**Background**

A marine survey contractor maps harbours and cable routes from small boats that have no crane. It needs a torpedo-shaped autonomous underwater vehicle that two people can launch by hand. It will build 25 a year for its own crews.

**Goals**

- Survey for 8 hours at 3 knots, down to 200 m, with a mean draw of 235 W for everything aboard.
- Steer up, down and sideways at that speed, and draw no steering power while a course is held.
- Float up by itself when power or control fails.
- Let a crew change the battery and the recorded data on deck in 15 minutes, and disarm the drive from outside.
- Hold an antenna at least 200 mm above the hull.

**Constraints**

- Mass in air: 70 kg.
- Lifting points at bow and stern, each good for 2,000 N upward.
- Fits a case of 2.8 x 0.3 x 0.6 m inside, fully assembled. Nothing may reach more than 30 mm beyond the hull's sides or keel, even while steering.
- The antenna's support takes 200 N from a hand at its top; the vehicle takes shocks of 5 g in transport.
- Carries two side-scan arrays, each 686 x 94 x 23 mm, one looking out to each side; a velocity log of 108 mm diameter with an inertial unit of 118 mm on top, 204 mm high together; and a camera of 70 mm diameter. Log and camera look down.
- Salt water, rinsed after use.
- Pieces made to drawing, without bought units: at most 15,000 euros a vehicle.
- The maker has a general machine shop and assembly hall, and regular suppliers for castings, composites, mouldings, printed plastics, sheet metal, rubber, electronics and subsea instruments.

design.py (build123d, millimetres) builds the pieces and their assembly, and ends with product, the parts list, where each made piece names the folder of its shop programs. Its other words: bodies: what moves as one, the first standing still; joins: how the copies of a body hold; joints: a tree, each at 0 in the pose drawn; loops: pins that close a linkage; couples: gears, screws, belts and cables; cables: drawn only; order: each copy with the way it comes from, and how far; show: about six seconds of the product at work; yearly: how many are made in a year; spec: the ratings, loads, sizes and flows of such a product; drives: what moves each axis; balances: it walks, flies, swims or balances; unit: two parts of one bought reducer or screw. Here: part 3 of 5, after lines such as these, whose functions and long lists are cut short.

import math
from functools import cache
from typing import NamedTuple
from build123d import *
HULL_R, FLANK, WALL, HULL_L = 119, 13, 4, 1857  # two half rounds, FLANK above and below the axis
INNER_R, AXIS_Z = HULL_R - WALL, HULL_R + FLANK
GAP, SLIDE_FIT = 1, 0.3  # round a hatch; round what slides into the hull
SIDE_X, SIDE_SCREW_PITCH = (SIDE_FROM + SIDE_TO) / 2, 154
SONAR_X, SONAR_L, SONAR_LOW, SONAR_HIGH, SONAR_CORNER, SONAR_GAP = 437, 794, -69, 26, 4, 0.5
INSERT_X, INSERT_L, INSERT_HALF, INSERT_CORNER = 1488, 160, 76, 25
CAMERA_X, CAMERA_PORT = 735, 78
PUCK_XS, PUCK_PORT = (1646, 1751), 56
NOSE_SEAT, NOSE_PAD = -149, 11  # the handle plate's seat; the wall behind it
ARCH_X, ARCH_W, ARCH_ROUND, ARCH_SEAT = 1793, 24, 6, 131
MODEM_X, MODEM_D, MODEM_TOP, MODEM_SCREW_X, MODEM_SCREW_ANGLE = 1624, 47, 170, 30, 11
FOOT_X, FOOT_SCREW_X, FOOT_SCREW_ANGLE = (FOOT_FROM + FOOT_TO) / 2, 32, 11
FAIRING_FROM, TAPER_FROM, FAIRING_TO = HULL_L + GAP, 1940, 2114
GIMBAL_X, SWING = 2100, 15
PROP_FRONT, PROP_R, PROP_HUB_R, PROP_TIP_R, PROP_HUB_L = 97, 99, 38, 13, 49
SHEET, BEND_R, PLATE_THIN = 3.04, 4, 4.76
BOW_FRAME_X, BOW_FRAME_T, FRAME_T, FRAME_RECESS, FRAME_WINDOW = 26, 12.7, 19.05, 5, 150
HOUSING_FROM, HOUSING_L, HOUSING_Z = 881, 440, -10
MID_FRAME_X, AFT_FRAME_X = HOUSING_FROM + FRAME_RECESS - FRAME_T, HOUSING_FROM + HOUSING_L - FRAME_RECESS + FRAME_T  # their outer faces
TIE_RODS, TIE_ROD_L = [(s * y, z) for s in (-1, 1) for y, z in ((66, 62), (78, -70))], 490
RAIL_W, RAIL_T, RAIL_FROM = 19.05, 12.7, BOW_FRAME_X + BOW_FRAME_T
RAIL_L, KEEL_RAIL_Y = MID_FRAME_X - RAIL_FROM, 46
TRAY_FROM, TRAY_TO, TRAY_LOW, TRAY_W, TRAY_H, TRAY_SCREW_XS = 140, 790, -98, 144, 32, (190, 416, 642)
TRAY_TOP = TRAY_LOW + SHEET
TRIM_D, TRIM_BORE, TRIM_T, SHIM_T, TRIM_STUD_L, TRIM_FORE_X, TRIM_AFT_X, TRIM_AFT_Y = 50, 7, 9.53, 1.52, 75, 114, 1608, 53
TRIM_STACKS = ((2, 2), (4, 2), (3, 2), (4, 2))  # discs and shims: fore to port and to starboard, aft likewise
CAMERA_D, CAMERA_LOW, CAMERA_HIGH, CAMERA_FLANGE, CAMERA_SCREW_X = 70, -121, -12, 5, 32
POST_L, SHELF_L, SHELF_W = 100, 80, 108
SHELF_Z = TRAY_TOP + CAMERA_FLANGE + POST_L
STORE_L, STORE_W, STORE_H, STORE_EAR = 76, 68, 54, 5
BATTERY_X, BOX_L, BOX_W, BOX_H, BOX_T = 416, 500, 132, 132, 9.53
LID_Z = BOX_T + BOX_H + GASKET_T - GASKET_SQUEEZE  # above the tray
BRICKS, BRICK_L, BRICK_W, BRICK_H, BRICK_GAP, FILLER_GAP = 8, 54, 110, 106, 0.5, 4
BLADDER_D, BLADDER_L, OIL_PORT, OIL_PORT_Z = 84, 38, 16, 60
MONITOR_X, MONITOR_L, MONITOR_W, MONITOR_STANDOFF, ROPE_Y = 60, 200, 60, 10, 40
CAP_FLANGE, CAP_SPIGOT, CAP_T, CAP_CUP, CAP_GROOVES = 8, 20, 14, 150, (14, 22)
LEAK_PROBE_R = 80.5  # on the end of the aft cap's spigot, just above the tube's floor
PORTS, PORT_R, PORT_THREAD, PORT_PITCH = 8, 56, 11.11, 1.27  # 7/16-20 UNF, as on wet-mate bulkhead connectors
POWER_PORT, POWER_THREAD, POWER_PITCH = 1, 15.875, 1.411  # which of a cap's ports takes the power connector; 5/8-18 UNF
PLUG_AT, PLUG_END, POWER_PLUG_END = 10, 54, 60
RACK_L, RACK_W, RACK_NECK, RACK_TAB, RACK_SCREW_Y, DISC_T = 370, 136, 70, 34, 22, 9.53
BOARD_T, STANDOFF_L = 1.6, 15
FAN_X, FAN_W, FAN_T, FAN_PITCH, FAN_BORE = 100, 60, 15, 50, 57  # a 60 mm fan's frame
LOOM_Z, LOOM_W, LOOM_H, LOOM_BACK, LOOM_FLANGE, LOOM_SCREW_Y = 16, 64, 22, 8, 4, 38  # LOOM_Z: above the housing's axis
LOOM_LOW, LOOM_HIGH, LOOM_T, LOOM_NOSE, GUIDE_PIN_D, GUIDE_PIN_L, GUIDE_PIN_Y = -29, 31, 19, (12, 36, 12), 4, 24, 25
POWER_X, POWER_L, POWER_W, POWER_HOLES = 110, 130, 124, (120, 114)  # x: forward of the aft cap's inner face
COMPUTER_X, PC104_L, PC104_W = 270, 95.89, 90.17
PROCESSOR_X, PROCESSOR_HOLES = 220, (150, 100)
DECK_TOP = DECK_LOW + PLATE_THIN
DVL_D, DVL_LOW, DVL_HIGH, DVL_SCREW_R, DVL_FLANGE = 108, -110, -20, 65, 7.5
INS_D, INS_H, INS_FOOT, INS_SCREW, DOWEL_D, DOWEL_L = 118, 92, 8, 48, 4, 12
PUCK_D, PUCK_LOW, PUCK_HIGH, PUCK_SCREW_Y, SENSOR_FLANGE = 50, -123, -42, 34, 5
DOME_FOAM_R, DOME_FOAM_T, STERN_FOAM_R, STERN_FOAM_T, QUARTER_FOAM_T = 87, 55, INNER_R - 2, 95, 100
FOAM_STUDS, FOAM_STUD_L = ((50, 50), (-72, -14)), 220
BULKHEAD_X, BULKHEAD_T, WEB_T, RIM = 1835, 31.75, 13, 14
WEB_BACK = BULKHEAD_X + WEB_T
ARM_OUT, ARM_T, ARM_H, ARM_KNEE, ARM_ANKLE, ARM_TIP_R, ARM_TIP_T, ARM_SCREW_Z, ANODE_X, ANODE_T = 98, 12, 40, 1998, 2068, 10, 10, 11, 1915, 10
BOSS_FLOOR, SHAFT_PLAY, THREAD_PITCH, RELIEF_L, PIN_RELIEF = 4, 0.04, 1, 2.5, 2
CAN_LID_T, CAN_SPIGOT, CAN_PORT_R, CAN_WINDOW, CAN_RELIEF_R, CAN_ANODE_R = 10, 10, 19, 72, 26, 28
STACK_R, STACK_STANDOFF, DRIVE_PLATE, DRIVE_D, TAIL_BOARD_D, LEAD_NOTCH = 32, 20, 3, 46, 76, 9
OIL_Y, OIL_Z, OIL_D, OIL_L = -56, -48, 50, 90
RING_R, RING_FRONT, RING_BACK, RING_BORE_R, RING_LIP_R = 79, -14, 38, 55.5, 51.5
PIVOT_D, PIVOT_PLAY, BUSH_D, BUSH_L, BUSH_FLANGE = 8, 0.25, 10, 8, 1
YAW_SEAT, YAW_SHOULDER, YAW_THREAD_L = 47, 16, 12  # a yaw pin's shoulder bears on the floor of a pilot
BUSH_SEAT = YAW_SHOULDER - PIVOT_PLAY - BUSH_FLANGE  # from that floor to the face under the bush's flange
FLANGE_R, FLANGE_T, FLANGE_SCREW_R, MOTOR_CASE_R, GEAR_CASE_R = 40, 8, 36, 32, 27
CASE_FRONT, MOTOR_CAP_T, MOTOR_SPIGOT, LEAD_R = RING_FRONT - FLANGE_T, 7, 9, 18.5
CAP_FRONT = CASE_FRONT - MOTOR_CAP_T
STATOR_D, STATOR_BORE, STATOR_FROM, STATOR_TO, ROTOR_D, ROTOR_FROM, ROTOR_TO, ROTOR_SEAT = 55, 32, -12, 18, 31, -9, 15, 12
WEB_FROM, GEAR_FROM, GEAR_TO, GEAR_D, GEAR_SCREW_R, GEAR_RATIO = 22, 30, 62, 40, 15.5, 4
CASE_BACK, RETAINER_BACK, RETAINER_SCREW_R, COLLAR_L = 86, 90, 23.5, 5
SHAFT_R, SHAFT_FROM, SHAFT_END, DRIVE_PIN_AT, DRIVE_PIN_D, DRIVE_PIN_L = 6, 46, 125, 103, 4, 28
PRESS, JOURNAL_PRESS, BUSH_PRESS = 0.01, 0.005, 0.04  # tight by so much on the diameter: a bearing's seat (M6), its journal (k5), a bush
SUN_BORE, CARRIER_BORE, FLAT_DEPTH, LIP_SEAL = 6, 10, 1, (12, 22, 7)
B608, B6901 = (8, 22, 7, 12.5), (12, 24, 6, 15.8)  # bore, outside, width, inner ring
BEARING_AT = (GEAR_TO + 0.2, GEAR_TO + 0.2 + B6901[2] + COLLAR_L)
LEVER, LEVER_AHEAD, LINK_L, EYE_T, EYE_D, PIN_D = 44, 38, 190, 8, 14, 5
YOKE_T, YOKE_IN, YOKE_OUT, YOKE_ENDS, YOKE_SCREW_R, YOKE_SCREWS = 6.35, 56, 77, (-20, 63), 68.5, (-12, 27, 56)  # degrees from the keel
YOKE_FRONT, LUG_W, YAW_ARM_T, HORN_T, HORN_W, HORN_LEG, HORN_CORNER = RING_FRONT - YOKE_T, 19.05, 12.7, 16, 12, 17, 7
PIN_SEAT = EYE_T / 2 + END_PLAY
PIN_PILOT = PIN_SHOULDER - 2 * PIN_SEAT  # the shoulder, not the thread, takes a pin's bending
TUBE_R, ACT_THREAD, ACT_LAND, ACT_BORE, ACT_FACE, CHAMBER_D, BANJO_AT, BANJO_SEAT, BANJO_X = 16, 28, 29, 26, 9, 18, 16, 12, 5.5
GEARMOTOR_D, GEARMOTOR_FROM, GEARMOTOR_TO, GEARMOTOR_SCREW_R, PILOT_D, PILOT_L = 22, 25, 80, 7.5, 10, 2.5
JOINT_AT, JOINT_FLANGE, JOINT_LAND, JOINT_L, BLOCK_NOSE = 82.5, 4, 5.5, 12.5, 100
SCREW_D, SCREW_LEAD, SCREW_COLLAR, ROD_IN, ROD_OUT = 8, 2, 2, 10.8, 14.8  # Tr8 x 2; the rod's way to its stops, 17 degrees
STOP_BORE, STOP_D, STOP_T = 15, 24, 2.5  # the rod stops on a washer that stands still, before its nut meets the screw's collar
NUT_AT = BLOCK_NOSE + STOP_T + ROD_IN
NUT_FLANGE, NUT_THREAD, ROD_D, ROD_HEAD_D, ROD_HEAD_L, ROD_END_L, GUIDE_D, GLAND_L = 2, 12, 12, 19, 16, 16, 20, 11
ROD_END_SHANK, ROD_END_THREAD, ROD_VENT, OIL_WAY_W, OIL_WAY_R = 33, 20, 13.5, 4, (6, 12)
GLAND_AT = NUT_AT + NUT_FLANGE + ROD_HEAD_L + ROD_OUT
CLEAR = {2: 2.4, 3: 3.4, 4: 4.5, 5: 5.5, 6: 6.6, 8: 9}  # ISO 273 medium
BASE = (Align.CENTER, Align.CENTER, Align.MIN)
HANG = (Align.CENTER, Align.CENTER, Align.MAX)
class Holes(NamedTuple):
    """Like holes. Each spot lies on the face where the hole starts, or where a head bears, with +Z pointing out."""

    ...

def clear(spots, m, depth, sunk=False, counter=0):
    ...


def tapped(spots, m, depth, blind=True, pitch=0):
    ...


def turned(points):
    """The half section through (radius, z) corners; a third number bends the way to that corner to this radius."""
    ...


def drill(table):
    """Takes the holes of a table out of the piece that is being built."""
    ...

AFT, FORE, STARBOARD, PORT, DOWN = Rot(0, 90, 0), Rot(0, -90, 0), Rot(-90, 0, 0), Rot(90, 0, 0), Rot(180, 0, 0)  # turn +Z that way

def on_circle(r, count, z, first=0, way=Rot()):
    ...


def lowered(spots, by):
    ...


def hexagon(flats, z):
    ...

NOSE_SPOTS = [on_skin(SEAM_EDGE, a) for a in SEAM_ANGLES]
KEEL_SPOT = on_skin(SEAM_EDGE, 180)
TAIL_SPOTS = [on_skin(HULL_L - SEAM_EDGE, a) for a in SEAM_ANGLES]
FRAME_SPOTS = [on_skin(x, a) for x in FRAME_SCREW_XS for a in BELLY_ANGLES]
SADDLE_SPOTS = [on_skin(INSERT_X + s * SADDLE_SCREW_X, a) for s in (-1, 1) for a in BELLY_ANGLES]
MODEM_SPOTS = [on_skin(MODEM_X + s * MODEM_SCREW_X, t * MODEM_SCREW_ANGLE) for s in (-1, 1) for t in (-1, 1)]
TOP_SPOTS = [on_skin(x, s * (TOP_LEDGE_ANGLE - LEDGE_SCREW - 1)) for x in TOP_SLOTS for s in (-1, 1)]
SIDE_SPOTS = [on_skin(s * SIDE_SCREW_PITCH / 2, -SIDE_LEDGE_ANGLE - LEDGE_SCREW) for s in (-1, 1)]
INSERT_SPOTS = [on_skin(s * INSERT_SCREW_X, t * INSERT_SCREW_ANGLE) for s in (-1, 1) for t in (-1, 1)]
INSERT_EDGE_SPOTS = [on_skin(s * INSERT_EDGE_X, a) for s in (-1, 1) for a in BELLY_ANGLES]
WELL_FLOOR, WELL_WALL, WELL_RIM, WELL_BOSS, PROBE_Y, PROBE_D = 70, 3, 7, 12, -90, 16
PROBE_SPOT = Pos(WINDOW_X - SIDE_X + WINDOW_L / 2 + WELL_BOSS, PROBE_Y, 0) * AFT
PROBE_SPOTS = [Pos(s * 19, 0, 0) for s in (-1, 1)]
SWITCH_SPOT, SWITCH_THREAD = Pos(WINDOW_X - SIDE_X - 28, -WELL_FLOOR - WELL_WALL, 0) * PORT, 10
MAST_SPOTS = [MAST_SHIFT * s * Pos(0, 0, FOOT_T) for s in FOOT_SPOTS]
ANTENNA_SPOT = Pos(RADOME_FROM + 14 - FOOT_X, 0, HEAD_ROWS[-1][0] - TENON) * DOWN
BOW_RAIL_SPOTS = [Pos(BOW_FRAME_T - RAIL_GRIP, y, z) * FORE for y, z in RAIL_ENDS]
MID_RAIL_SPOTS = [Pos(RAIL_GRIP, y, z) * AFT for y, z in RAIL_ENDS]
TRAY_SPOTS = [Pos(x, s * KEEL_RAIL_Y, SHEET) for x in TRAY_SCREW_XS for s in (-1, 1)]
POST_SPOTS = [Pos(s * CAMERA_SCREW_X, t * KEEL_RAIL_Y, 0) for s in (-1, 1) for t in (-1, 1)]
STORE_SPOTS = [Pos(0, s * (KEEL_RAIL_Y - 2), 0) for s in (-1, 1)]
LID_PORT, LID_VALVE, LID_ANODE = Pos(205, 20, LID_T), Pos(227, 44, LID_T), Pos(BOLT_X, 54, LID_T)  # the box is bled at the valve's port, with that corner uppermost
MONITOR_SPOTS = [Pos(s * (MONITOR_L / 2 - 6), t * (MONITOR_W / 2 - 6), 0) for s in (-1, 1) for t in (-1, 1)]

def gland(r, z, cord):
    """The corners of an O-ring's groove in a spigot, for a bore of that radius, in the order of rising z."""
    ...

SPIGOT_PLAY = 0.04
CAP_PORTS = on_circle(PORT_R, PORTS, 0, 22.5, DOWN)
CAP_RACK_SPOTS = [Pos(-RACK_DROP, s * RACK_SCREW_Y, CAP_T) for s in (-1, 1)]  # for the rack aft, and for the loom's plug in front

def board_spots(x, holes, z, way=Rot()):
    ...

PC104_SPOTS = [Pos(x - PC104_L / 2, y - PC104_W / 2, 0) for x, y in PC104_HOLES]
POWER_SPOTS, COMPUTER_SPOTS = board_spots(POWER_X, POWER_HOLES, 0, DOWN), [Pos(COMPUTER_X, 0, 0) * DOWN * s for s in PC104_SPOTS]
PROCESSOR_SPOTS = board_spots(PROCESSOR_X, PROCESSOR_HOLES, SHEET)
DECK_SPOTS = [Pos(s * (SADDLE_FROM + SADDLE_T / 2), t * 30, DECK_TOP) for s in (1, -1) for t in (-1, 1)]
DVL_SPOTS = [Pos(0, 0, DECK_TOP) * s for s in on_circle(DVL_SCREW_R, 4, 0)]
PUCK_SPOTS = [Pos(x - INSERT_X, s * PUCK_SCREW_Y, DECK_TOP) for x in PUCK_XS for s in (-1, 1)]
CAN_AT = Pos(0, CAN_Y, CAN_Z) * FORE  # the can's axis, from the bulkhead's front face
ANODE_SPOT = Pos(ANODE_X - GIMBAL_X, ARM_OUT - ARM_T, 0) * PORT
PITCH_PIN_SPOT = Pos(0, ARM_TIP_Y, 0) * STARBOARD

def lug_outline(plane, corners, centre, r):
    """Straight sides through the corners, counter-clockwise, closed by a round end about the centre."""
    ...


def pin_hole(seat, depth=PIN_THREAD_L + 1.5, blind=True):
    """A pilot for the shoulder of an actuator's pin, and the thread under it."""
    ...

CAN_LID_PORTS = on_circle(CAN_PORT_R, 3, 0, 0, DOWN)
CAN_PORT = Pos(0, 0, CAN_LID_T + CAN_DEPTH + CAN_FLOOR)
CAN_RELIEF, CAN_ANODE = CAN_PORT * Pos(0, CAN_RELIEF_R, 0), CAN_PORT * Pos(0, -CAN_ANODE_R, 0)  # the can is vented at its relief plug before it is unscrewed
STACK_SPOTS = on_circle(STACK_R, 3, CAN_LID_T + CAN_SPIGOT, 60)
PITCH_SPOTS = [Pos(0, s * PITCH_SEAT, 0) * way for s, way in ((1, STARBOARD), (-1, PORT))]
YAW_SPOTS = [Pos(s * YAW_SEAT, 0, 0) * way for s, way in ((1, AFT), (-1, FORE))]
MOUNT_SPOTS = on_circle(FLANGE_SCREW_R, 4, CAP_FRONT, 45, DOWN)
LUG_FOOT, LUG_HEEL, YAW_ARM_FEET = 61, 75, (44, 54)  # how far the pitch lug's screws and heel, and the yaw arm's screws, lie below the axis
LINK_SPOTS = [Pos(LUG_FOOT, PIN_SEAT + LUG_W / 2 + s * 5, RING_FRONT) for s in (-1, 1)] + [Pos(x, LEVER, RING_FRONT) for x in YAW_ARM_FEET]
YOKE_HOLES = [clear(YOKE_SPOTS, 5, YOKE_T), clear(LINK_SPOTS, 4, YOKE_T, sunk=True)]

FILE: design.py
def make_yoke():
    with BuildPart() as p:
        with BuildSketch(Plane.XY.offset(YOKE_FRONT)) as s:
            with BuildLine():
                outer, inner = (CenterArc((0, 0), r, YOKE_ENDS[0], YOKE_ENDS[1] - YOKE_ENDS[0]) for r in (YOKE_OUT, YOKE_IN))
                Line(outer @ 0, inner @ 0)
                Line(outer @ 1, inner @ 1)
            make_face()
            fillet(s.vertices(), 4)
        extrude(amount=YOKE_T)
        drill(YOKE_HOLES)
    return p.part


PITCH_PIN, YAW_PIN = Pos(LEVER, PIN_SEAT, -LEVER_AHEAD) * PORT, Pos(PIN_SEAT, LEVER, -LEVER_AHEAD) * FORE
YAW_ANCHOR_PIN = Pos(0, 0, -LINK_L) * YAW_PIN
LUG_HOLES = [pin_hole(PITCH_PIN, LUG_W - PIN_PILOT, blind=False), tapped(lowered(LINK_SPOTS[:2], YOKE_T), 4, 11)]
YAW_ARM_HOLES = [pin_hole(YAW_ANCHOR_PIN), tapped(lowered(LINK_SPOTS[2:], YOKE_T), 4, 11)]


def make_pitch_lug():
    with BuildPart() as p:
        side = lug_outline(Plane.XZ.offset(-PIN_SEAT), [(LUG_FOOT + 7, -LEVER_AHEAD), (LUG_HEEL, YOKE_FRONT), (YOKE_IN - 1, YOKE_FRONT)], (LEVER, -LEVER_AHEAD), EYE_D / 2 - 0.5)
        extrude(side, LUG_W, dir=(0, 1, 0))
        drill(LUG_HOLES)
    return p.part


def make_yaw_arm():
    """Reaches forward under the yaw actuator, and rises to its rear pin."""
    end, under, root = -LEVER_AHEAD - LINK_L, TUBE_R + 2, (YAW_ARM_FEET[0] - 6, YAW_ARM_FEET[1] + 5)
    with BuildPart() as p:
        with BuildSketch(Plane.XZ.offset(-LEVER)) as s:
            Polygon((root[0], YOKE_FRONT), (root[0], -66), (under, -104), (under, end + 7), (PIN_SEAT, end + 7), (PIN_SEAT, end - 7), (under + 6, end - 7), (under + 12, end + 14),
                    (under + 16, -112), (root[1], -48), (root[1], YOKE_FRONT), align=None)
            fillet([v for v in s.vertices() if v.Y < YOKE_FRONT - 1 and v.X > under + 2], 12)
            fillet([v for v in s.vertices() if abs(v.X - under) < 0.1], 4)
        extrude(amount=YAW_ARM_T / 2, both=True)
        drill(YAW_ARM_HOLES)
    return p.part


HORN_SPOTS = lowered(MOUNT_SPOTS[:2], -HORN_T)
HORN_HOLES = [clear(HORN_SPOTS, 4, HORN_T), pin_hole(YAW_PIN, HORN_LEG - PIN_PILOT, blind=False)]


def make_yaw_horn():
    x = FLANGE_SCREW_R * math.sqrt(0.5)
    with BuildPart() as p:
        with BuildSketch(Plane.XY.offset(CAP_FRONT)) as s:
            with Locations((0, x)):
                SlotOverall(2 * x + HORN_W, HORN_W)
            with Locations((PIN_SEAT, x)):
                Rectangle(HORN_LEG, LEVER + 5.5 - x, align=(Align.MIN, Align.MIN))
            fillet([v for v in s.vertices() if abs(v.X) < x - 1 and x < v.Y < LEVER], 3.5)
            fillet(s.vertices().group_by(Axis.Y)[-1].sort_by(Axis.X)[-1], HORN_CORNER)  # clears the gimbal ring when the rod is at its stop
        extrude(amount=-HORN_T)
        drill(HORN_HOLES)
    return p.part


# ---------------------------------------------------------------- the thruster
# Thruster and actuators are filled under vacuum through their hoses; the oil passes the open bearings and the gearbox, and isn't drawn

CLOSE_SPOTS = on_circle(FLANGE_SCREW_R - 0.5, 4, CAP_FRONT + 3.2, 0, DOWN)
GEAR_SPOTS = on_circle(GEAR_SCREW_R, 3, WEB_FROM, 0, DOWN)
RETAINER_SPOTS = on_circle(RETAINER_SCREW_R, 4, RETAINER_BACK + SHEET)
MOTOR_LEAD, MOTOR_OIL, MOTOR_ANODE = (Rot(0, 0, a) * Pos(LEAD_R, 0, CAP_FRONT) * DOWN for a in (-135, -45, 5))
MOTOR_CASE_HOLES = [
    clear(lowered(MOUNT_SPOTS, MOTOR_CAP_T), 4, FLANGE_T),
    tapped(lowered(CLOSE_SPOTS, MOTOR_CAP_T - 3.2), 3, FLANGE_T, blind=False),
    clear(GEAR_SPOTS, 3, GEAR_FROM - WEB_FROM),
    tapped(on_circle(RETAINER_SCREW_R, 4, CASE_BACK), 3, 10),
]
MOTOR_CAP_HOLES = [
    clear(MOUNT_SPOTS, 4, MOTOR_CAP_T),
    clear(CLOSE_SPOTS, 3, MOTOR_CAP_T - 3.2, counter=3.2),
    tapped([MOTOR_LEAD], 12, MOTOR_CAP_T + MOTOR_SPIGOT, blind=False, pitch=1.5),
    tapped([MOTOR_OIL], 6, MOTOR_CAP_T + MOTOR_SPIGOT, blind=False),
    tapped([MOTOR_ANODE], 4, 7.5),
]
RETAINER_HOLES = [clear(lowered(RETAINER_SPOTS, SHEET), 3, RETAINER_BACK - CASE_BACK)]
SEAL_PLATE_HOLES = [clear(RETAINER_SPOTS, 3, SHEET)]


def make_motor_case():
    stator, gear, seat = STATOR_D / 2, GEAR_D / 2, (B608[1] - PRESS) / 2
    outside = [(FLANGE_R, CASE_FRONT), (FLANGE_R, RING_FRONT), (MOTOR_CASE_R, RING_FRONT), (MOTOR_CASE_R, GEAR_FROM - 1), (MOTOR_CASE_R - 1, GEAR_FROM), (GEAR_CASE_R, GEAR_FROM), (GEAR_CASE_R, CASE_BACK)]
    aft = [(gear + 0.6, CASE_BACK), (gear, CASE_BACK - 2), (gear, GEAR_FROM), (seat - 1.5, GEAR_FROM)]
    front = [(seat - 1.5, WEB_FROM + B608[2]), (seat, WEB_FROM + B608[2]), (seat, WEB_FROM + 0.4), (seat + 0.4, WEB_FROM), (stator - 2.5, WEB_FROM), (stator - 2.5, STATOR_TO), (stator, STATOR_TO), (stator, CASE_FRONT + 2), (stator + 0.6, CASE_FRONT)]
    with BuildPart() as p:
        revolve(turned(outside + aft + front), Axis.Z)
        drill(MOTOR_CASE_HOLES)
    return p.part


def make_motor_cap():
    r, top, seat, floor = STATOR_D / 2, CASE_FRONT + MOTOR_SPIGOT, (B608[1] - PRESS) / 2, CASE_FRONT - 0.3
    with BuildPart() as p:
        revolve(turned([(0, CAP_FRONT), (FLANGE_R - 0.3, CAP_FRONT), (FLANGE_R, CAP_FRONT + 0.3), (FLANGE_R, CASE_FRONT), (r - SPIGOT_PLAY, CASE_FRONT), *gland(r, top - 4, 2), (r - SPIGOT_PLAY, top - 0.8), (r - 0.8, top),
                        (seat + 0.4, top), (seat, top - 0.4), (seat, floor), (seat - 1.5, floor), (seat - 1.5, floor - 1), (0, floor - 1)]), Axis.Z)
        drill(MOTOR_CAP_HOLES)
    return p.part


def stepped(start, *steps, lead=0.4):
    """A shaft's half section, from its first station and each step's (diameter, last station). Both ends, and a journal that is barely larger than the shaft, have a lead-in."""
    points, z = [(0, start), (steps[0][0] / 2 - lead, start)], start + lead
    for d, end in steps:
        points, z = points + [(d / 2, z + (abs(d / 2 - points[-1][0]) < JOURNAL_PRESS)), (d / 2, end)], end
    return turned(points[:-1] + [(d / 2, z - lead), (d / 2 - lead, z), (0, z)])


def drive_flat(d, start, end):
    with Locations((d / 2 - FLAT_DEPTH, 0, start)):
        Box(d, d, end - start, align=(Align.MIN, Align.CENTER, Align.MIN), mode=Mode.SUBTRACT)


SUN_TO, JOURNAL_D = GEAR_FROM + 12, B608[0] + JOURNAL_PRESS


def rotor_shaft_profile():
    return stepped(CASE_FRONT, (JOURNAL_D, CASE_FRONT + B608[2]), (ROTOR_SEAT - SHAFT_PLAY, ROTOR_TO), (ROTOR_SEAT + 3.5, ROTOR_TO + 3), (ROTOR_SEAT - 1, WEB_FROM), (JOURNAL_D, WEB_FROM + B608[2] + 0.5), (SUN_BORE - SHAFT_PLAY, SUN_TO - 1))


def make_rotor_shaft():
    with BuildPart() as p:
        revolve(rotor_shaft_profile(), Axis.Z)
        drive_flat(SUN_BORE - SHAFT_PLAY, GEAR_FROM, SUN_TO)
    return p.part


def make_retainer():
    r, seat, front, floor, seal = GEAR_D / 2, (B6901[1] - PRESS) / 2, GEAR_TO + 0.2, BEARING_AT[1] + B6901[2], RETAINER_BACK - LIP_SEAL[2]
    outside = [(r - 0.8, front), (r - SPIGOT_PLAY, front + 0.8), *gland(r, CASE_BACK - 6, 2), (r - SPIGOT_PLAY, CASE_BACK), (GEAR_CASE_R, CASE_BACK), (GEAR_CASE_R, RETAINER_BACK)]
    inside = [(LIP_SEAL[1] / 2 + 0.4, RETAINER_BACK), (LIP_SEAL[1] / 2, RETAINER_BACK - 1), (LIP_SEAL[1] / 2, seal), (seat - 2, seal), (seat - 2, floor), (seat, floor), (seat, front + 0.4), (seat + 0.4, front)]
    with BuildPart() as p:
        revolve(turned(outside + inside), Axis.Z)
        drill(RETAINER_HOLES)
    return p.part


def make_seal_plate():
    with BuildPart() as p:
        with BuildSketch(Plane.XY.offset(RETAINER_BACK)):
            Circle(GEAR_CASE_R)
            Circle(SHAFT_R + 2, mode=Mode.SUBTRACT)
        extrude(amount=SHEET)
        drill(SEAL_PLATE_HOLES)
    return p.part


SHAFT_HOLES = [Holes([Pos(SHAFT_R, 0, DRIVE_PIN_AT) * AFT], DRIVE_PIN_D, 2 * SHAFT_R, reamed=True), tapped([Pos(0, 0, SHAFT_END)], 6, 14)]


def propeller_shaft_profile():
    """Thrust ahead goes through the front bearing into the gearhead's case; shoulder and flat stay clear of its carrier."""
    journal, width = B6901[0] + JOURNAL_PRESS, B6901[2]
    return stepped(SHAFT_FROM, (CARRIER_BORE - SHAFT_PLAY, BEARING_AT[0]), (journal, BEARING_AT[0] + width), (B6901[3] - 1, BEARING_AT[1]), (journal, BEARING_AT[1] + width), (2 * SHAFT_R, SHAFT_END))


def make_propeller_shaft():
    with BuildPart() as p:
        revolve(propeller_shaft_profile(), Axis.Z)
        drive_flat(CARRIER_BORE - SHAFT_PLAY, SHAFT_FROM, GEAR_TO)
        drill(SHAFT_HOLES)
    return p.part


# ---------------------------------------------------------------- the steering actuator: z runs from its rear pin, which lies along y
# The rod's end, on its pin, keeps the rod from turning with the screw.

CAN_MOUTH, TUBE_MOUTH = JOINT_AT - JOINT_FLANGE / 2, JOINT_AT + JOINT_FLANGE / 2
BANJO_SPOTS = [Pos(s * BANJO_X, BANJO_SEAT, BANJO_AT) * STARBOARD for s in (-1, 1)]
ACTUATOR_CAN_HOLES = [Holes([Pos(0, EYE_T / 2, 0) * STARBOARD], PIN_D + 2, EYE_T, reamed=True), tapped(BANJO_SPOTS, 6, 9.5, blind=False)]


def socket(mouth, way):
    """From the mouth inward: a lead-in, the O-ring's land, the M28 x 1 thread and its relief."""
    land, thread = ACT_LAND / 2, ACT_THREAD / 2
    return [(r, mouth + way * z) for r, z in ((land + 0.4, 0), (land, 1), (land, JOINT_LAND + 0.5), (thread, JOINT_LAND + 1), (thread, JOINT_L + 0.5), (thread + 0.2, JOINT_L + 0.5), (thread + 0.2, JOINT_L + 0.5 + RELIEF_L))]


def actuator_can_profile():
    inside = socket(CAN_MOUTH, -1)
    return turned([(0, -EYE_D / 2), (EYE_D / 2 - 1.5, -EYE_D / 2), (EYE_D / 2, 1.5 - EYE_D / 2), (EYE_D / 2, ACT_FACE), (TUBE_R - 1, ACT_FACE), (TUBE_R, ACT_FACE + 1), (TUBE_R, CAN_MOUTH), *inside,
                   (ACT_BORE / 2, inside[-1][1]), (ACT_BORE / 2, GEARMOTOR_FROM - 1), (CHAMBER_D / 2, GEARMOTOR_FROM - 1), (CHAMBER_D / 2, ACT_FACE + 3), (0, ACT_FACE + 3)])


def make_actuator_can():
    with BuildPart() as p:
        revolve(actuator_can_profile(), Axis.Z)
        with Locations((0, 0, ACT_FACE - 0.2)), GridLocations(0, EYE_T + EYE_D, 1, 2):
            Box(2 * EYE_D, EYE_D, 2 * EYE_D, align=HANG, mode=Mode.SUBTRACT)
        with Locations((0, BANJO_SEAT, BANJO_AT + 5.5)):
            Box(2 * TUBE_R, TUBE_R, BANJO_AT, align=(Align.CENTER, Align.MIN, Align.MAX), mode=Mode.SUBTRACT)
        drill(ACTUATOR_CAN_HOLES)
    return p.part


def spigot(face, way):
    """From the flange outward: the O-ring's groove, a relief and the M28 x 1 thread."""
    land, thread, end = ACT_LAND / 2, ACT_THREAD / 2, JOINT_LAND + 2
    points = [(TUBE_R, 0), (land - SPIGOT_PLAY, 0), *gland(land, 3, 1.5), (land - SPIGOT_PLAY, JOINT_LAND), (thread - 0.8, JOINT_LAND), (thread - 0.8, end), (thread, end), (thread, JOINT_L - 0.8), (thread - 0.8, JOINT_L)]
    return [(r, face + way * z) for r, z in points]


BLOCK_WEB = 3
BLOCK_SPOTS = on_circle(GEARMOTOR_SCREW_R, 3, GEARMOTOR_TO + BLOCK_WEB, 30)
BLOCK_HOLES = [clear(BLOCK_SPOTS, 2, BLOCK_WEB)]


def oil_way():
    """Past the gearmotor's side and through the web, so that the oil which the rod displaces reaches the hose."""
    with BuildSketch(Plane.XY.offset(GEARMOTOR_TO + BLOCK_WEB + 0.5)) as s:
        with Locations((0, sum(OIL_WAY_R) / 2)):
            SlotOverall(OIL_WAY_R[1] - OIL_WAY_R[0], OIL_WAY_W, rotation=90)
    return s.sketch


def make_actuator_block():
    """The gearmotor's pilot and the bearing's seat are bored in one chucking."""
    seat, motor, nose, rear = (B608[1] - PRESS) / 2, GEARMOTOR_D / 2 + 0.2, ACT_BORE / 2 - 0.2, CAN_MOUTH - JOINT_L
    inside = [(seat + 0.3, BLOCK_NOSE), (seat, BLOCK_NOSE - 0.3), (seat, BLOCK_NOSE - B608[2]), (seat - 1.1, BLOCK_NOSE - B608[2]), (seat - 1.1, GEARMOTOR_TO + BLOCK_WEB), (PILOT_D / 2, GEARMOTOR_TO + BLOCK_WEB),
              (PILOT_D / 2, GEARMOTOR_TO), (motor, GEARMOTOR_TO), (motor, rear + 0.4), (motor + 0.4, rear)]
    with BuildPart() as p:
        revolve(turned([*spigot(CAN_MOUTH, -1)[::-1], *spigot(TUBE_MOUTH, 1), (nose, TUBE_MOUTH + JOINT_L), (nose, BLOCK_NOSE), *inside]), Axis.Z)
        extrude(oil_way(), -2 * JOINT_L, mode=Mode.SUBTRACT)
        drill(BLOCK_HOLES)
    return p.part


ROD_SEAL_AT = GLAND_AT + GLAND_L - 4

def make_actuator_tube():
    inside, rod, slim, end = socket(TUBE_MOUTH, 1), ROD_D / 2 + 0.04, GUIDE_D / 2 + 2.5, GLAND_AT + GLAND_L
    seal = [(rod, ROD_SEAL_AT - 1.325), (ROD_D / 2 + 1.6, ROD_SEAL_AT - 1.325), (ROD_D / 2 + 1.6, ROD_SEAL_AT + 1.325), (rod, ROD_SEAL_AT + 1.325)]
    stop = [(inside[-1][0], BLOCK_NOSE + 0.15), (STOP_D / 2 + 0.1, BLOCK_NOSE + 0.15), (STOP_D / 2 + 0.1, BLOCK_NOSE + STOP_T + 0.05), (GUIDE_D / 2, BLOCK_NOSE + STOP_T + 0.05)]
    with BuildPart() as p:
        revolve(turned([*inside[:-1], *stop, (GUIDE_D / 2, GLAND_AT), (rod, GLAND_AT), *seal, (rod, end - 0.5), (rod + 0.5, end),
                        (slim - 1.5, end), (slim, end - 1.5), (slim, BLOCK_NOSE + 8), (TUBE_R, BLOCK_NOSE + 4.5), (TUBE_R, TUBE_MOUTH)]), Axis.Z)
    return p.part


ROD_FROM, ROD_TO, SCREW_TO = NUT_AT + NUT_FLANGE, LINK_L - ROD_END_L, NUT_AT + ROD_OUT + 10
ROD_HOLES = [
    Holes([Pos(0, 0, ROD_FROM) * DOWN], SCREW_D + 0.5, SCREW_TO + ROD_IN + 1 - ROD_FROM, blind=True),
    tapped([Pos(0, 0, ROD_FROM) * DOWN], NUT_THREAD, 9.5, pitch=THREAD_PITCH),
    tapped([Pos(0, 0, ROD_TO)], 5, ROD_END_SHANK - ROD_END_L + 1.5),
    Holes([Pos(ROD_HEAD_D / 2, 0, ROD_FROM + ROD_VENT) * AFT], 2, ROD_HEAD_D / 2 - 3),  # vents the bore behind the nut
]


def rod_profile():
    return stepped(ROD_FROM, (ROD_HEAD_D, ROD_FROM + ROD_HEAD_L), (ROD_D, ROD_TO), lead=1)


def make_actuator_rod():
    with BuildPart() as p:
        revolve(rod_profile(), Axis.Z)
        drill(ROD_HOLES)
    return p.part


# ---------------------------------------------------------------- standard parts

KEY = {2: 1.5, 3: 2.5, 4: 3, 5: 4, 6: 5, 8: 6}
CAP_HEAD = {2: 3.8, 3: 5.5, 4: 7, 5: 8.5, 6: 10, 8: 13}
BUTTON_HEAD = {5: 9.5, 8: 14}


def round_part(points, holes=()):
    with BuildPart() as p:
        revolve(turned(points), Axis.Z)
        drill(holes)
    return p.part


def sleeve(bore, d, start, end):
    return round_part([(bore / 2, start), (d / 2, start), (d / 2, end), (bore / 2, end)])


def screw(m, length, head, key, depth):
    """head: its corners from the shank to the top."""
    top = head[-1][1]
    with BuildPart() as p:
        revolve(turned([(0, -length), (0.4 * m, -length), (m / 2, 0.1 * m - length), *head, (0, top)]), Axis.Z)
        extrude(hexagon(key, top), -depth, mode=Mode.SUBTRACT)
    return p.part


@cache
def make_cap_screw(m, length):  # ISO 4762
    r = CAP_HEAD[m] / 2
    return screw(m, length, [(m / 2, 0), (r, 0), (r, 0.9 * m), (0.9 * r, m)], KEY[m], 0.55 * m)


@cache
def make_button_screw(m, length):  # ISO 7380
    r = BUTTON_HEAD[m] / 2
    return screw(m, length, [(m / 2, 0), (r, 0), (r, 0.08 * m), (0.42 * m, 0.55 * m, -1.1 * r)], 0.6 * m, 0.35 * m)


@cache
def make_sunk_screw(m, length):  # ISO 10642
    return screw(m, length, [(m / 2, -0.62 * m), (1.12 * m, 0)], 0.62 * m, 0.4 * m)


def make_shoulder_screw(d, shoulder, m, thread):
    r = d / 2 - SHAFT_PLAY / 2
    return screw(m, shoulder + thread, [(m / 2, -shoulder), (r, -shoulder), (r, 0), (d / 2 + 2.5, 0), (d / 2 + 2.5, 3)], KEY[m] - 1, 2.5)


def make_thumb_screw():  # DIN 464 M4 x 10
    return round_part([(0, -10), (2, -10), (2, 0), (4, 0), (4, 6), (8, 6), (8, 9.5), (0, 9.5)])


def make_rod(length):
    return round_part([(0, -length), (3, -length), (3, 0), (0, 0)])


def make_nut(m, flats, height, collar=0):
    with BuildPart() as p:
        extrude(hexagon(flats, 0), height)
        Cylinder(0.47 * flats, height + collar, align=BASE)
        Hole(m / 2, 2 * (height + collar))
    return p.part


def make_clinch_nut():
    return round_part([(3, -0.9), (4.35, -0.9), (4.35, 0), (5.5, 0), (5.5, 4), (3, 4)])


def make_standoff(m, length, stud):
    with BuildPart() as p:
        extrude(hexagon(m + 2.5, 0), length)
        Cylinder(m / 2, stud, align=HANG)
        drill([Holes([Pos(0, 0, length)], m, 2.5 * m)])
    return p.part


def make_o_ring(bore, cord):
    with BuildPart() as p:
        Torus((bore + cord) / 2, cord / 2)
    return p.part


def race(back, track, width):
    """A bearing's ring; the edges of its back are broken."""
    edge = back + math.copysign(0.3, track - back)
    return round_part([(track, 0), (edge, 0), (back, 0.3), (back, width - 0.3), (edge, width), (track, width)])


def make_inner_ring(size):
    return race(size[0] / 2, size[3] / 2, size[2])


def make_outer_ring(size):
    return race(size[1] / 2, size[3] / 2 + 0.3, size[2])


def make_pivot_bush():
    bore, r = PIVOT_D / 2 + 0.02, (BUSH_D + BUSH_PRESS) / 2
    return round_part([(bore, BUSH_FLANGE - BUSH_L), (r, BUSH_FLANGE - BUSH_L), (r, 0), (7.5, 0), (7.5, BUSH_FLANGE), (bore, BUSH_FLANGE)])


def make_dowel(d, length):  # ISO 2338
    with BuildPart() as p:
        Cylinder(d / 2, length, align=BASE)
        chamfer(p.edges().filter_by(GeomType.CIRCLE), 0.4)
    return p.part


def make_rod_end():
    """Its eye lies along y at the origin, and its M5 shank points to -z."""
    with BuildPart() as p:
        Cylinder(2.5, ROD_END_SHANK, align=HANG)
        with Locations(PORT):
            Cylinder(8, EYE_T - 2)
            Cylinder(4.5, EYE_T)
            Hole(PIN_D / 2 + 0.02)
    return p.part


def fitting(d, thread, flats, height, barrel, top):
    """A threaded stub, a hexagon and a barrel; the seat lies on z = 0."""
    with BuildPart() as p:
        Cylinder(d / 2, thread, align=HANG)
        extrude(hexagon(flats, 0), height)
        Cylinder(barrel / 2, top, align=BASE)
    return p.part


SOCKET_D, POWER_SOCKET_D, SOCKET_TOP, PORT_STUB = 15.5, 21, 24, 12


def make_socket():
    return fitting(PORT_THREAD, PORT_STUB, 16, 6, SOCKET_D, SOCKET_TOP)


def make_power_socket():
    return fitting(POWER_THREAD, PORT_STUB, 22, 6, POWER_SOCKET_D, SOCKET_TOP)


def make_plug(bore, end):
    r = bore / 2 + 3.25
    with BuildPart() as p:
        revolve(turned([(bore / 2, PLUG_AT), (r, PLUG_AT), (r, 34), (r - 2, 40), (r - 4.5, 40), (r - 5, end), (0, end), (0, SOCKET_TOP), (bore / 2, SOCKET_TOP)]), Axis.Z)
        with Locations((0, 0, 20)), PolarLocations(r + 1.2, 8):
            Cylinder(2.2, end / 2, align=BASE, mode=Mode.SUBTRACT)
    return p.part


def make_elbow(d, thread, body, height, nose, reach):
    """A low fitting whose lead leaves along -y, at half its height."""
    with BuildPart() as p:
        Cylinder(d / 2, thread, align=HANG)
        Cylinder(body / 2, height, align=BASE)
        with Locations(Pos(0, 0, height / 2) * PORT):
            Cylinder(nose / 2, reach, align=BASE)
    return p.part


BANJO, BATTERY_ELBOW = (6, 5, 10, 12, 5, 13), (POWER_THREAD, 10, 28, 24, 16, 26)


# ---------------------------------------------------------------- bought units, by their outsides

def keyed_bore(d, start, end):
    """A bore with a flat, for a shaft's drive flat."""
    with BuildSketch(Plane.XY.offset(start), mode=Mode.PRIVATE) as s:
        Circle(d / 2)
        with Locations((d / 2 - FLAT_DEPTH + 0.02, 0)):
            Rectangle(d, d, align=(Align.MIN, Align.CENTER), mode=Mode.SUBTRACT)
    return extrude(s.sketch, end - start, dir=(0, 0, 1), mode=Mode.SUBTRACT)


GEARBOX_HOLES = [tapped(lowered(GEAR_SPOTS, GEAR_FROM - WEB_FROM), 3, 10)]
GEARMOTOR_HOLES = [tapped(lowered(BLOCK_SPOTS, BLOCK_WEB), 2, 4)]
MOTOR_SHAFT_D, JOURNAL_FROM, LOCK_NUT_TO = 4, GEARMOTOR_TO + 5.5, BLOCK_NOSE - B608[2]


def make_gearbox():
    r = GEAR_D / 2 - SPIGOT_PLAY / 2
    return round_part([(7.5, GEAR_FROM), (r, GEAR_FROM), (r, GEAR_TO), (10.25, GEAR_TO), (10.25, SUN_TO + 0.5), (7.5, SUN_TO + 0.5)], GEARBOX_HOLES)


def make_sun():
    with BuildPart() as p:
        add(sleeve(0, 14.9, GEAR_FROM + 0.3, SUN_TO + 0.4))
        keyed_bore(SUN_BORE, GEAR_FROM, SUN_TO)
    return p.part


def make_carrier():
    with BuildPart() as p:
        add(sleeve(0, 20.4, SUN_TO + 0.6, GEAR_TO - 0.5))
        keyed_bore(CARRIER_BORE, SHAFT_FROM - 0.5, GEAR_TO)
    return p.part


def make_gearmotor():
    r, pilot, bore = GEARMOTOR_D / 2, (PILOT_D - SHAFT_PLAY / 2) / 2, MOTOR_SHAFT_D / 2 + 0.03
    return round_part([(0, GEARMOTOR_FROM), (r - 1, GEARMOTOR_FROM), (r - 1, GEARMOTOR_FROM + 9), (r, GEARMOTOR_FROM + 9), (r, GEARMOTOR_TO), (pilot, GEARMOTOR_TO),
                       (pilot, GEARMOTOR_TO + PILOT_L), (bore, GEARMOTOR_TO + PILOT_L), (bore, GEARMOTOR_TO - 12), (0, GEARMOTOR_TO - 12)], GEARMOTOR_HOLES)


def make_gearmotor_shaft():
    with BuildPart() as p:
        add(sleeve(0, MOTOR_SHAFT_D - SHAFT_PLAY, GEARMOTOR_TO - 11.9, LOCK_NUT_TO - 1))
        drive_flat(MOTOR_SHAFT_D - SHAFT_PLAY, GEARMOTOR_TO + BLOCK_WEB, LOCK_NUT_TO)
    return p.part


def make_lead_screw():
    with BuildPart() as p:
        revolve(stepped(JOURNAL_FROM, (B608[0], LOCK_NUT_TO), (JOURNAL_D, BLOCK_NOSE), (11.5, BLOCK_NOSE + SCREW_COLLAR), (SCREW_D, SCREW_TO)), Axis.Z)
        keyed_bore(MOTOR_SHAFT_D, JOURNAL_FROM, LOCK_NUT_TO - 0.5)
    return p.part


def make_lead_nut():
    r = SCREW_D / 2 + 0.04
    return round_part([(r, NUT_AT), (9, NUT_AT), (9, ROD_FROM), (NUT_THREAD / 2, ROD_FROM), (NUT_THREAD / 2, ROD_FROM + 8), (r, ROD_FROM + 8)])


def spur(at, d, length):
    """A moulded boss from which a unit's lead leaves; at: its tip, with +Z along the lead."""
    with Locations(at):
        Cylinder(d / 2, length, align=HANG)


CAMERA_LEAD, STORE_LEAD = Pos(CAMERA_D / 2 + 8, 0, -50 - TRAY_TOP) * AFT, Pos(STORE_L / 2 + 10, -12, STORE_H / 2) * AFT
DVL_LEAD, INS_LEAD = Pos(DVL_D / 2 + 4, 30, -54) * AFT, Pos(INS_D / 2 + 6, -10, 36) * AFT
PUCK_LEAD = Pos(-PUCK_D / 2 - 10, 0, PUCK_HIGH - 10) * FORE
INS_SPOTS = [Pos(s * INS_SCREW, t * INS_SCREW, DVL_HIGH + INS_FOOT) for s in (-1, 1) for t in (-1, 1)]
DOWEL_SPOTS = [Pos(0, s * INS_SCREW, DVL_HIGH) for s in (-1, 1)]  # they keep the two units' headings together
DVL_HOLES = [clear(lowered(DVL_SPOTS, -DVL_FLANGE), 4, DVL_FLANGE), tapped(lowered(INS_SPOTS, INS_FOOT), 5, 10, blind=False), Holes(DOWEL_SPOTS, DOWEL_D, DOWEL_L / 2)]
PROBE_FLANGE, PROBE_BODY = 4, 70


def make_camera():
    with BuildPart() as p:
        revolve(turned([(0, CAMERA_LOW - TRAY_TOP - 3), (22, CAMERA_LOW - TRAY_TOP - 3), (24, CAMERA_LOW - TRAY_TOP), (CAMERA_D / 2, CAMERA_LOW - TRAY_TOP), (CAMERA_D / 2, CAMERA_HIGH - TRAY_TOP), (0, CAMERA_HIGH - TRAY_TOP)]), Axis.Z)
        with BuildSketch():
            RectangleRounded(SHELF_L, SHELF_W, 6)
        extrude(amount=CAMERA_FLANGE)
        spur(CAMERA_LEAD, 14, 14)
        drill([clear(lowered(POST_SPOTS, -CAMERA_FLANGE), 4, CAMERA_FLANGE)])
    return p.part


def make_data_module():
    with BuildPart() as p:
        Box(STORE_L, STORE_W, STORE_H, align=BASE)
        fillet(p.edges().filter_by(Axis.Z), 8)
        Box(24, SHELF_W - 4, STORE_EAR, align=BASE)
        spur(STORE_LEAD, 16, 12)
        drill([clear(lowered(STORE_SPOTS, -STORE_EAR), 4, STORE_EAR)])
    return p.part


def sensor_flange(half, width, angle=90):
    with BuildSketch(Plane.XY.offset(DECK_TOP)) as s:
        SlotOverall(2 * half + 14, width, rotation=angle)
    return s.sketch


def make_velocity_log():
    with BuildPart() as p:
        revolve(turned([(0, DVL_LOW - 14), (8, DVL_LOW - 14), (DVL_D / 2, DVL_LOW + 3), (DVL_D / 2, DVL_HIGH), (0, DVL_HIGH)]), Axis.Z)
        with Locations(*on_circle(31, 4, DVL_LOW - 5.5, 45, Rot(0, 160, 0))):
            Cylinder(19, 5)
        for angle in (0, 90):
            extrude(sensor_flange(DVL_SCREW_R, 40, angle), DVL_FLANGE)
        with BuildSketch(Plane.XY.offset(DVL_HIGH)):
            RectangleRounded(2 * INS_SCREW + 16, 2 * INS_SCREW + 16, 8)
        extrude(amount=-10)
        spur(DVL_LEAD, 16, 20)
        drill(DVL_HOLES)
    return p.part


def make_inertial_unit():
    with BuildPart() as p:
        with BuildSketch(Plane.XY.offset(DVL_HIGH)):
            RectangleRounded(2 * INS_SCREW + 16, 2 * INS_SCREW + 16, 8)
        extrude(amount=INS_FOOT)
        with Locations((0, 0, DVL_HIGH)):
            Cylinder(INS_D / 2, INS_FOOT + INS_H, align=BASE)
        fillet(p.edges().sort_by(Axis.Z)[-1], 6)
        spur(INS_LEAD, 16, 16)
        drill([clear(INS_SPOTS, 5, INS_FOOT), Holes([s * DOWN for s in DOWEL_SPOTS], DOWEL_D + 0.02, DOWEL_L / 2 + 1)])
    return p.part


def make_belly_sensor():
    with BuildPart() as p:
        add(sleeve(0, PUCK_D, PUCK_LOW, PUCK_HIGH))
        extrude(sensor_flange(PUCK_SCREW_Y, 24), SENSOR_FLANGE)
        spur(PUCK_LEAD, 14, 16)
        drill([clear([Pos(0, s * PUCK_SCREW_Y, DECK_TOP + SENSOR_FLANGE) for s in (-1, 1)], 4, SENSOR_FLANGE)])
    return p.part


def make_sound_speed_probe():
    """The transducer looks along -z at a mirror on a strut."""
    with BuildPart() as p:
        revolve(turned([(0, -62), (PROBE_D / 2, -62), (PROBE_D / 2, -58), (2.5, -58), (2.5, -28), (PROBE_D / 2, -28), (PROBE_D / 2, 0), (13, 0), (13, PROBE_BODY - 10), (6, PROBE_BODY - 10), (6, PROBE_BODY), (0, PROBE_BODY)]), Axis.Z)
        with BuildSketch():
            SlotOverall(48, 20)
        extrude(amount=PROBE_FLANGE)
        drill([clear(lowered(PROBE_SPOTS, -PROBE_FLANGE), 4, PROBE_FLANGE)])
    return p.part


SWITCH_STUD, SWITCH_D, SWITCH_L, KEY_D, KEY_IN, KEY_OUT = 9, 20, 16, 10, 10, 24


def make_main_switch():
    """The key screws into its cup; the seat lies on z = 0."""
    r, cup = SWITCH_THREAD / 2, KEY_D / 2
    return round_part([(0, -SWITCH_STUD), (r, -SWITCH_STUD), (r, 0), (SWITCH_D / 2, 0), (SWITCH_D / 2, SWITCH_L), (cup + 1, SWITCH_L), (cup, SWITCH_L - 1), (cup, SWITCH_L - KEY_IN), (0, SWITCH_L - KEY_IN)])


def make_arming_key():
    r, top = KEY_D / 2, SWITCH_L + KEY_OUT
    return round_part([(0, SWITCH_L - KEY_IN), (r, SWITCH_L - KEY_IN), (r, top - 8), (r + 3, top - 5), (r + 3, top - 1), (r + 2, top), (0, top)])


BRICK_XS = [BOX_L / 2 - BOX_T - FILLER_GAP - (BRICK_L + BRICK_GAP) * (k + 0.5) for k in range(BRICKS)]
TERMINAL_Y, TERMINAL_H = 44, 6


def make_brick():
    with BuildPart() as p:
        Box(BRICK_L, BRICK_W, BRICK_H, align=BASE)
        fillet(p.edges().filter_by(Axis.Z), 3)
        with Locations((0, TERMINAL_Y, BRICK_H), (0, -TERMINAL_Y, BRICK_H)):
            Cylinder(5, TERMINAL_H, align=BASE)
    return p.part


def make_bladder():
    """Hangs inside the box by its neck, which is open to the sea."""
    r = BLADDER_D / 2
    return round_part([(3, -BOX_T), (OIL_PORT / 2, -BOX_T), (OIL_PORT / 2, 0), (14, 0), (14, 4), (r - 14, 4), (r - 14, BLADDER_L, -(BLADDER_L - 4) / 2), (0, BLADDER_L), (0, 3), (3, 3)])


MONITOR_PARTS, COMPUTER_PARTS, PROCESSOR_PARTS = (MONITOR_L - 26, MONITOR_W - 4, 12), (68, 84, 24), (136, 90, 22)


def circuit(length, width, spots, sink):
    """A bought board: laminate, mounting holes, and the room that its parts take."""
    with BuildPart() as p:
        Box(length, width, BOARD_T, align=BASE)
        Box(*sink, align=BASE)
        drill([Holes([Pos(0, 0, BOARD_T) * s for s in spots], 3.2, BOARD_T)])
    return p.part


def make_cell_monitor():
    return circuit(MONITOR_L, MONITOR_W, MONITOR_SPOTS, MONITOR_PARTS)


def make_computer():
    return circuit(PC104_L, PC104_W, PC104_SPOTS, COMPUTER_PARTS)


def make_sonar_processor():
    return circuit(160, 110, board_spots(0, PROCESSOR_HOLES, 0), PROCESSOR_PARTS)


def make_fan():
    """Draws along the sonar processor's sink and blows at the power board; the air goes on to the wet caps. Its blades aren't drawn"""
    with BuildPart() as p:
        with BuildSketch():
            RectangleRounded(FAN_W, FAN_W, 4)
            Circle(FAN_BORE / 2, mode=Mode.SUBTRACT)
            Circle(FAN_BORE / 4)
            for angle in (-45, 45):
                Rectangle(FAN_W, 3, rotation=angle)
        extrude(amount=FAN_T)
        drill([clear(board_spots(0, (FAN_PITCH, FAN_PITCH), FAN_T), 4, FAN_T)])
    return p.part


# Both halves of the loom's connector are drawn in the front cap's frame.
LOOM_FACE, DISC_FACE = CAP_T + LOOM_T, HOUSING_L - CAP_T - RACK_L - DISC_T
LOOM_END = DISC_FACE + DISC_T + LOOM_BACK
LOOM_PLAY, LOOM_ROOM = 0.3, 1.5  # across; and lengthwise, where the contacts' wipe takes up the scatter of rack and tube
LOOM_PLUG_SPOTS, LOOM_SOCKET_SPOTS = lowered(CAP_RACK_SPOTS, -LOOM_T), [Pos(LOOM_Z, s * LOOM_SCREW_Y, DISC_FACE - LOOM_FLANGE) * DOWN for s in (-1, 1)]


def loom_contacts(play, room, mode):
    """The nose, and the guide pins, which enter before the cap's spigot does."""
    with Locations((LOOM_Z, 0, LOOM_FACE)):
        Box(LOOM_NOSE[0] + play, LOOM_NOSE[1] + play, LOOM_NOSE[2] + room, align=BASE, mode=mode)
        with GridLocations(0, 2 * GUIDE_PIN_Y, 1, 2):
            Cylinder((GUIDE_PIN_D + play) / 2, GUIDE_PIN_L + room, align=BASE, mode=mode)


def make_loom_plug():
    with BuildPart() as p:
        with Locations((LOOM_LOW, 0, CAP_T)):
            Box(LOOM_HIGH - LOOM_LOW, LOOM_W, LOOM_T, align=(Align.MIN, Align.CENTER, Align.MIN))
        loom_contacts(0, 0, Mode.ADD)
        drill([clear(LOOM_PLUG_SPOTS, 4, LOOM_T)])
    return p.part


def make_loom_socket():
    with BuildPart() as p:
        with BuildSketch(Plane.XY.offset(LOOM_END)):
            with Locations((LOOM_Z, 0)):
                RectangleRounded(LOOM_H - 1, LOOM_W - 1, 7)
        extrude(amount=LOOM_FACE + LOOM_ROOM - LOOM_END)
        with Locations((LOOM_Z, 0, DISC_FACE)):
            Box(LOOM_H, 2 * LOOM_SCREW_Y + 10, LOOM_FLANGE, align=HANG)
        loom_contacts(LOOM_PLAY, LOOM_ROOM, Mode.SUBTRACT)
        drill([clear(LOOM_SOCKET_SPOTS, 4, LOOM_FLANGE)])
    return p.part


def make_thruster_drive():
    with BuildPart() as p:
        with BuildSketch():
            Circle(TAIL_BOARD_D / 2)
            with PolarLocations(TAIL_BOARD_D / 2, 3):
                Circle(14, mode=Mode.SUBTRACT)
        extrude(amount=DRIVE_PLATE)
        Cylinder(DRIVE_D / 2, DRIVE_PLATE + 14, align=BASE)
        drill([clear(on_circle(STACK_R, 3, DRIVE_PLATE, 60), 3, DRIVE_PLATE)])
    return p.part


OIL_BARBS = on_circle(13, 3, OIL_L + 12, -60)
OIL_HOLES = [tapped([Pos(s * 14, 0, 0) * DOWN for s in (-1, 1)], 4, 9)]


def make_compensator():
    with BuildPart() as p:
        Cylinder(OIL_D / 2, OIL_L, align=BASE)
        chamfer(p.edges().sort_by(Axis.Z)[-1], 4)
        for barb in OIL_BARBS:
            spur(barb, 6, 13)
        drill(OIL_HOLES)
    return p.part


def make_leak_probe():
    with BuildPart() as p:
        Box(6, 14, 4, align=BASE)
    return p.part


def make_anode(d, m):
    """Its seat, its screw's thread, and the faces where the parts of one housing meet are masked from the anodising."""
    return round_part([(CLEAR[m] / 2, 0), (d / 2, 0), (d / 2 - 2, ANODE_T), (CLEAR[m] / 2, ANODE_T)])


# ---------------------------------------------------------------- where the pieces stand

def within(places, spots):
    return [place * spot for place in places for spot in spots]


def along(*zs):
    return [Pos(0, 0, z) for z in zs]


ABOUT = Rot(0, 0, 180)
hull = Pos(0, 0, AXIS_Z)
sides = [hull * Pos(SIDE_X, 0, 0) * way for way in (Rot(), ABOUT)]
sonars = [hull * Pos(SONAR_X, 0, 0) * way for way in (Rot(), ABOUT)]
nose_plate, mast, fairing, nav = (hull * Pos(x, 0, 0) for x in (NOSE_SEAT, FOOT_X, FAIRING_FROM, INSERT_X))
arch, modem, probe = hull * Pos(ARCH_X, 0, ARCH_SEAT), hull * Pos(MODEM_X, 0, 0), sides[0] * PROBE_SPOT
switch, antenna_socket = sides[0] * SWITCH_SPOT, mast * ANTENNA_SPOT
bow_frame, mid_frame, aft_frame = hull * Pos(BOW_FRAME_X, 0, 0), hull * Pos(MID_FRAME_X, 0, 0), hull * Pos(AFT_FRAME_X, 0, 0) * ABOUT
tray, camera, shelf = hull * Pos(0, 0, TRAY_LOW), hull * Pos(CAMERA_X, 0, TRAY_TOP), hull * Pos(CAMERA_X, 0, SHELF_Z)
store = shelf * Pos(0, 0, PLATE_THIN)
battery = hull * Pos(BATTERY_X, 0, TRAY_TOP)
lid, box = battery * Pos(0, 0, LID_Z), battery * Pos(0, 0, BOX_T)
monitor, chocks = lid * Pos(MONITOR_X, 0, -MONITOR_STANDOFF) * DOWN, [battery * way for way in (Rot(), ABOUT)]
caps = [hull * Pos(HOUSING_FROM, 0, HOUSING_Z) * AFT * ABOUT, hull * Pos(HOUSING_FROM + HOUSING_L, 0, HOUSING_Z) * FORE]
rack = hull * Pos(HOUSING_FROM + HOUSING_L - CAP_T, 0, HOUSING_Z) * Rot(0, 180, 0)
power, computer, processor = (rack * at * Pos(0, 0, STANDOFF_L) for at in (Pos(POWER_X, 0, 0) * DOWN, Pos(COMPUTER_X, 0, 0) * DOWN, Pos(PROCESSOR_X, 0, SHEET)))
fan = rack * Pos(FAN_X, 0, SHEET)
pucks = [hull * Pos(x, 0, 0) for x in PUCK_XS]
bulkhead = hull * Pos(BULKHEAD_X, 0, 0)
can, compensator = bulkhead * CAN_AT, hull * Pos(WEB_BACK, OIL_Y, OIL_Z) * AFT
leak_probes = [caps[1] * Pos(-LEAK_PROBE_R, 0, CAP_FLANGE + CAP_SPIGOT), can * Rot(0, 0, 208) * Pos(33.5, 0, CAN_LID_T + CAN_SPIGOT)]
drive_z = CAN_LID_T + CAN_SPIGOT + STACK_STANDOFF
tail_board_z = drive_z + DRIVE_PLATE + STACK_STANDOFF
arms = [hull * Pos(GIMBAL_X, 0, 0) * way for way in (Rot(), DOWN)]
gimbal = hull * Pos(GIMBAL_X, 0, 0) * AFT
propeller = gimbal * Pos(0, 0, PROP_FRONT)
actuators = [gimbal * Pos(LEVER, 0, -LEVER_AHEAD - LINK_L) * ABOUT, gimbal * Pos(0, LEVER, -LEVER_AHEAD - LINK_L) * Rot(0, 0, 90)]

front_ports, aft_ports = within(caps[:1], CAP_PORTS), within(caps[1:], CAP_PORTS)
tail_ports = within([can], [*CAN_LID_PORTS, CAN_PORT])
sockets = [front_ports[k] for k in (0, 2, 4, 5, 7)] + [port for k, port in enumerate(aft_ports) if k != POWER_PORT] + tail_ports[1:3]
power_sockets = [front_ports[POWER_PORT], aft_ports[POWER_PORT], tail_ports[0], tail_ports[3]]
seam_screws = within([hull], NOSE_SPOTS + MODEM_SPOTS)
hatch_screws = within([hull], TOP_SPOTS) + within(sides, SIDE_SPOTS)
tail_screws = within([hull], TAIL_SPOTS)
mast_screws = within([mast], MAST_SPOTS)
belly_screws = within([hull], FRAME_SPOTS + SADDLE_SPOTS) + within([nav], INSERT_SPOTS + INSERT_EDGE_SPOTS)
inserts = within([hull], lowered([*NOSE_SPOTS, KEEL_SPOT], WALL + SLIDE_FIT + 0.05) + lowered(MODEM_SPOTS, WALL + 0.05))
rail_screws = within([mid_frame], MID_RAIL_SPOTS) + within([bow_frame], BOW_RAIL_SPOTS)
tie_ends = within([mid_frame, aft_frame], [Pos(0, y, z) * FORE for y, z in TIE_RODS])
tray_screws = within([tray], TRAY_SPOTS) + within([store], POST_SPOTS)
board_posts = within([rack], POWER_SPOTS + COMPUTER_SPOTS + PROCESSOR_SPOTS)
stack_posts = within([can], STACK_SPOTS + lowered(STACK_SPOTS, -STACK_STANDOFF - DRIVE_PLATE))
board_screws = lowered(board_posts, -STANDOFF_L - BOARD_T) + lowered(stack_posts[3:], -STACK_STANDOFF - BOARD_T)
monitor_screws = within([monitor * Pos(0, 0, BOARD_T)], MONITOR_SPOTS)
flange_screws, log_screws = lowered(within([nav], PUCK_SPOTS), -SENSOR_FLANGE), lowered(within([nav], DVL_SPOTS), -DVL_FLANGE)
probe_screws = within([probe * Pos(0, 0, PROBE_FLANGE)], PROBE_SPOTS)
deck_screws = within([nav], DECK_SPOTS + INS_SPOTS)
pitch_pins, yaw_pins = within(arms, [PITCH_PIN_SPOT]), within([gimbal], lowered(YAW_SPOTS, -YAW_SHOULDER))
bushes = within([gimbal], PITCH_SPOTS + lowered(YAW_SPOTS, -BUSH_SEAT))
link_pins = lowered(within([gimbal], [Pos(0, 0, -LINK_L) * PITCH_PIN, PITCH_PIN, YAW_ANCHOR_PIN, YAW_PIN]), -2 * PIN_SEAT)
anodes = within(arms, [ANODE_SPOT]) + within(caps, [DOWN])
small_anodes = [can * CAN_ANODE, gimbal * MOTOR_ANODE, lid * LID_ANODE]
trim_seats = [hull * Pos(x, s * y, z) for x, y, z in ((TRIM_FORE_X, KEEL_RAIL_Y, TRAY_LOW), (TRIM_AFT_X, TRIM_AFT_Y, DECK_TOP)) for s in (-1, 1)]
trim_studs = lowered(trim_seats[:2], RAIL_T - TRIM_STUD_L) + lowered(trim_seats[2:], PLATE_THIN + 4 - TRIM_STUD_L)
trim_weights = [seat * Pos(0, 0, k * TRIM_T) for seat, (discs, _) in zip(trim_seats, TRIM_STACKS) for k in range(discs)]
trim_shims = [seat * Pos(0, 0, discs * TRIM_T + k * SHIM_T) for seat, (discs, shims) in zip(trim_seats, TRIM_STACKS) for k in range(shims)]
trim_nuts = [seat * Pos(0, 0, discs * TRIM_T + shims * SHIM_T) for seat, (discs, shims) in zip(trim_seats, TRIM_STACKS)]
foam_ends = within([bulkhead], [Pos(-STERN_FOAM_T - QUARTER_FOAM_T, y, z) * FORE for y, z in FOAM_STUDS])
banjos = within(actuators, BANJO_SPOTS)
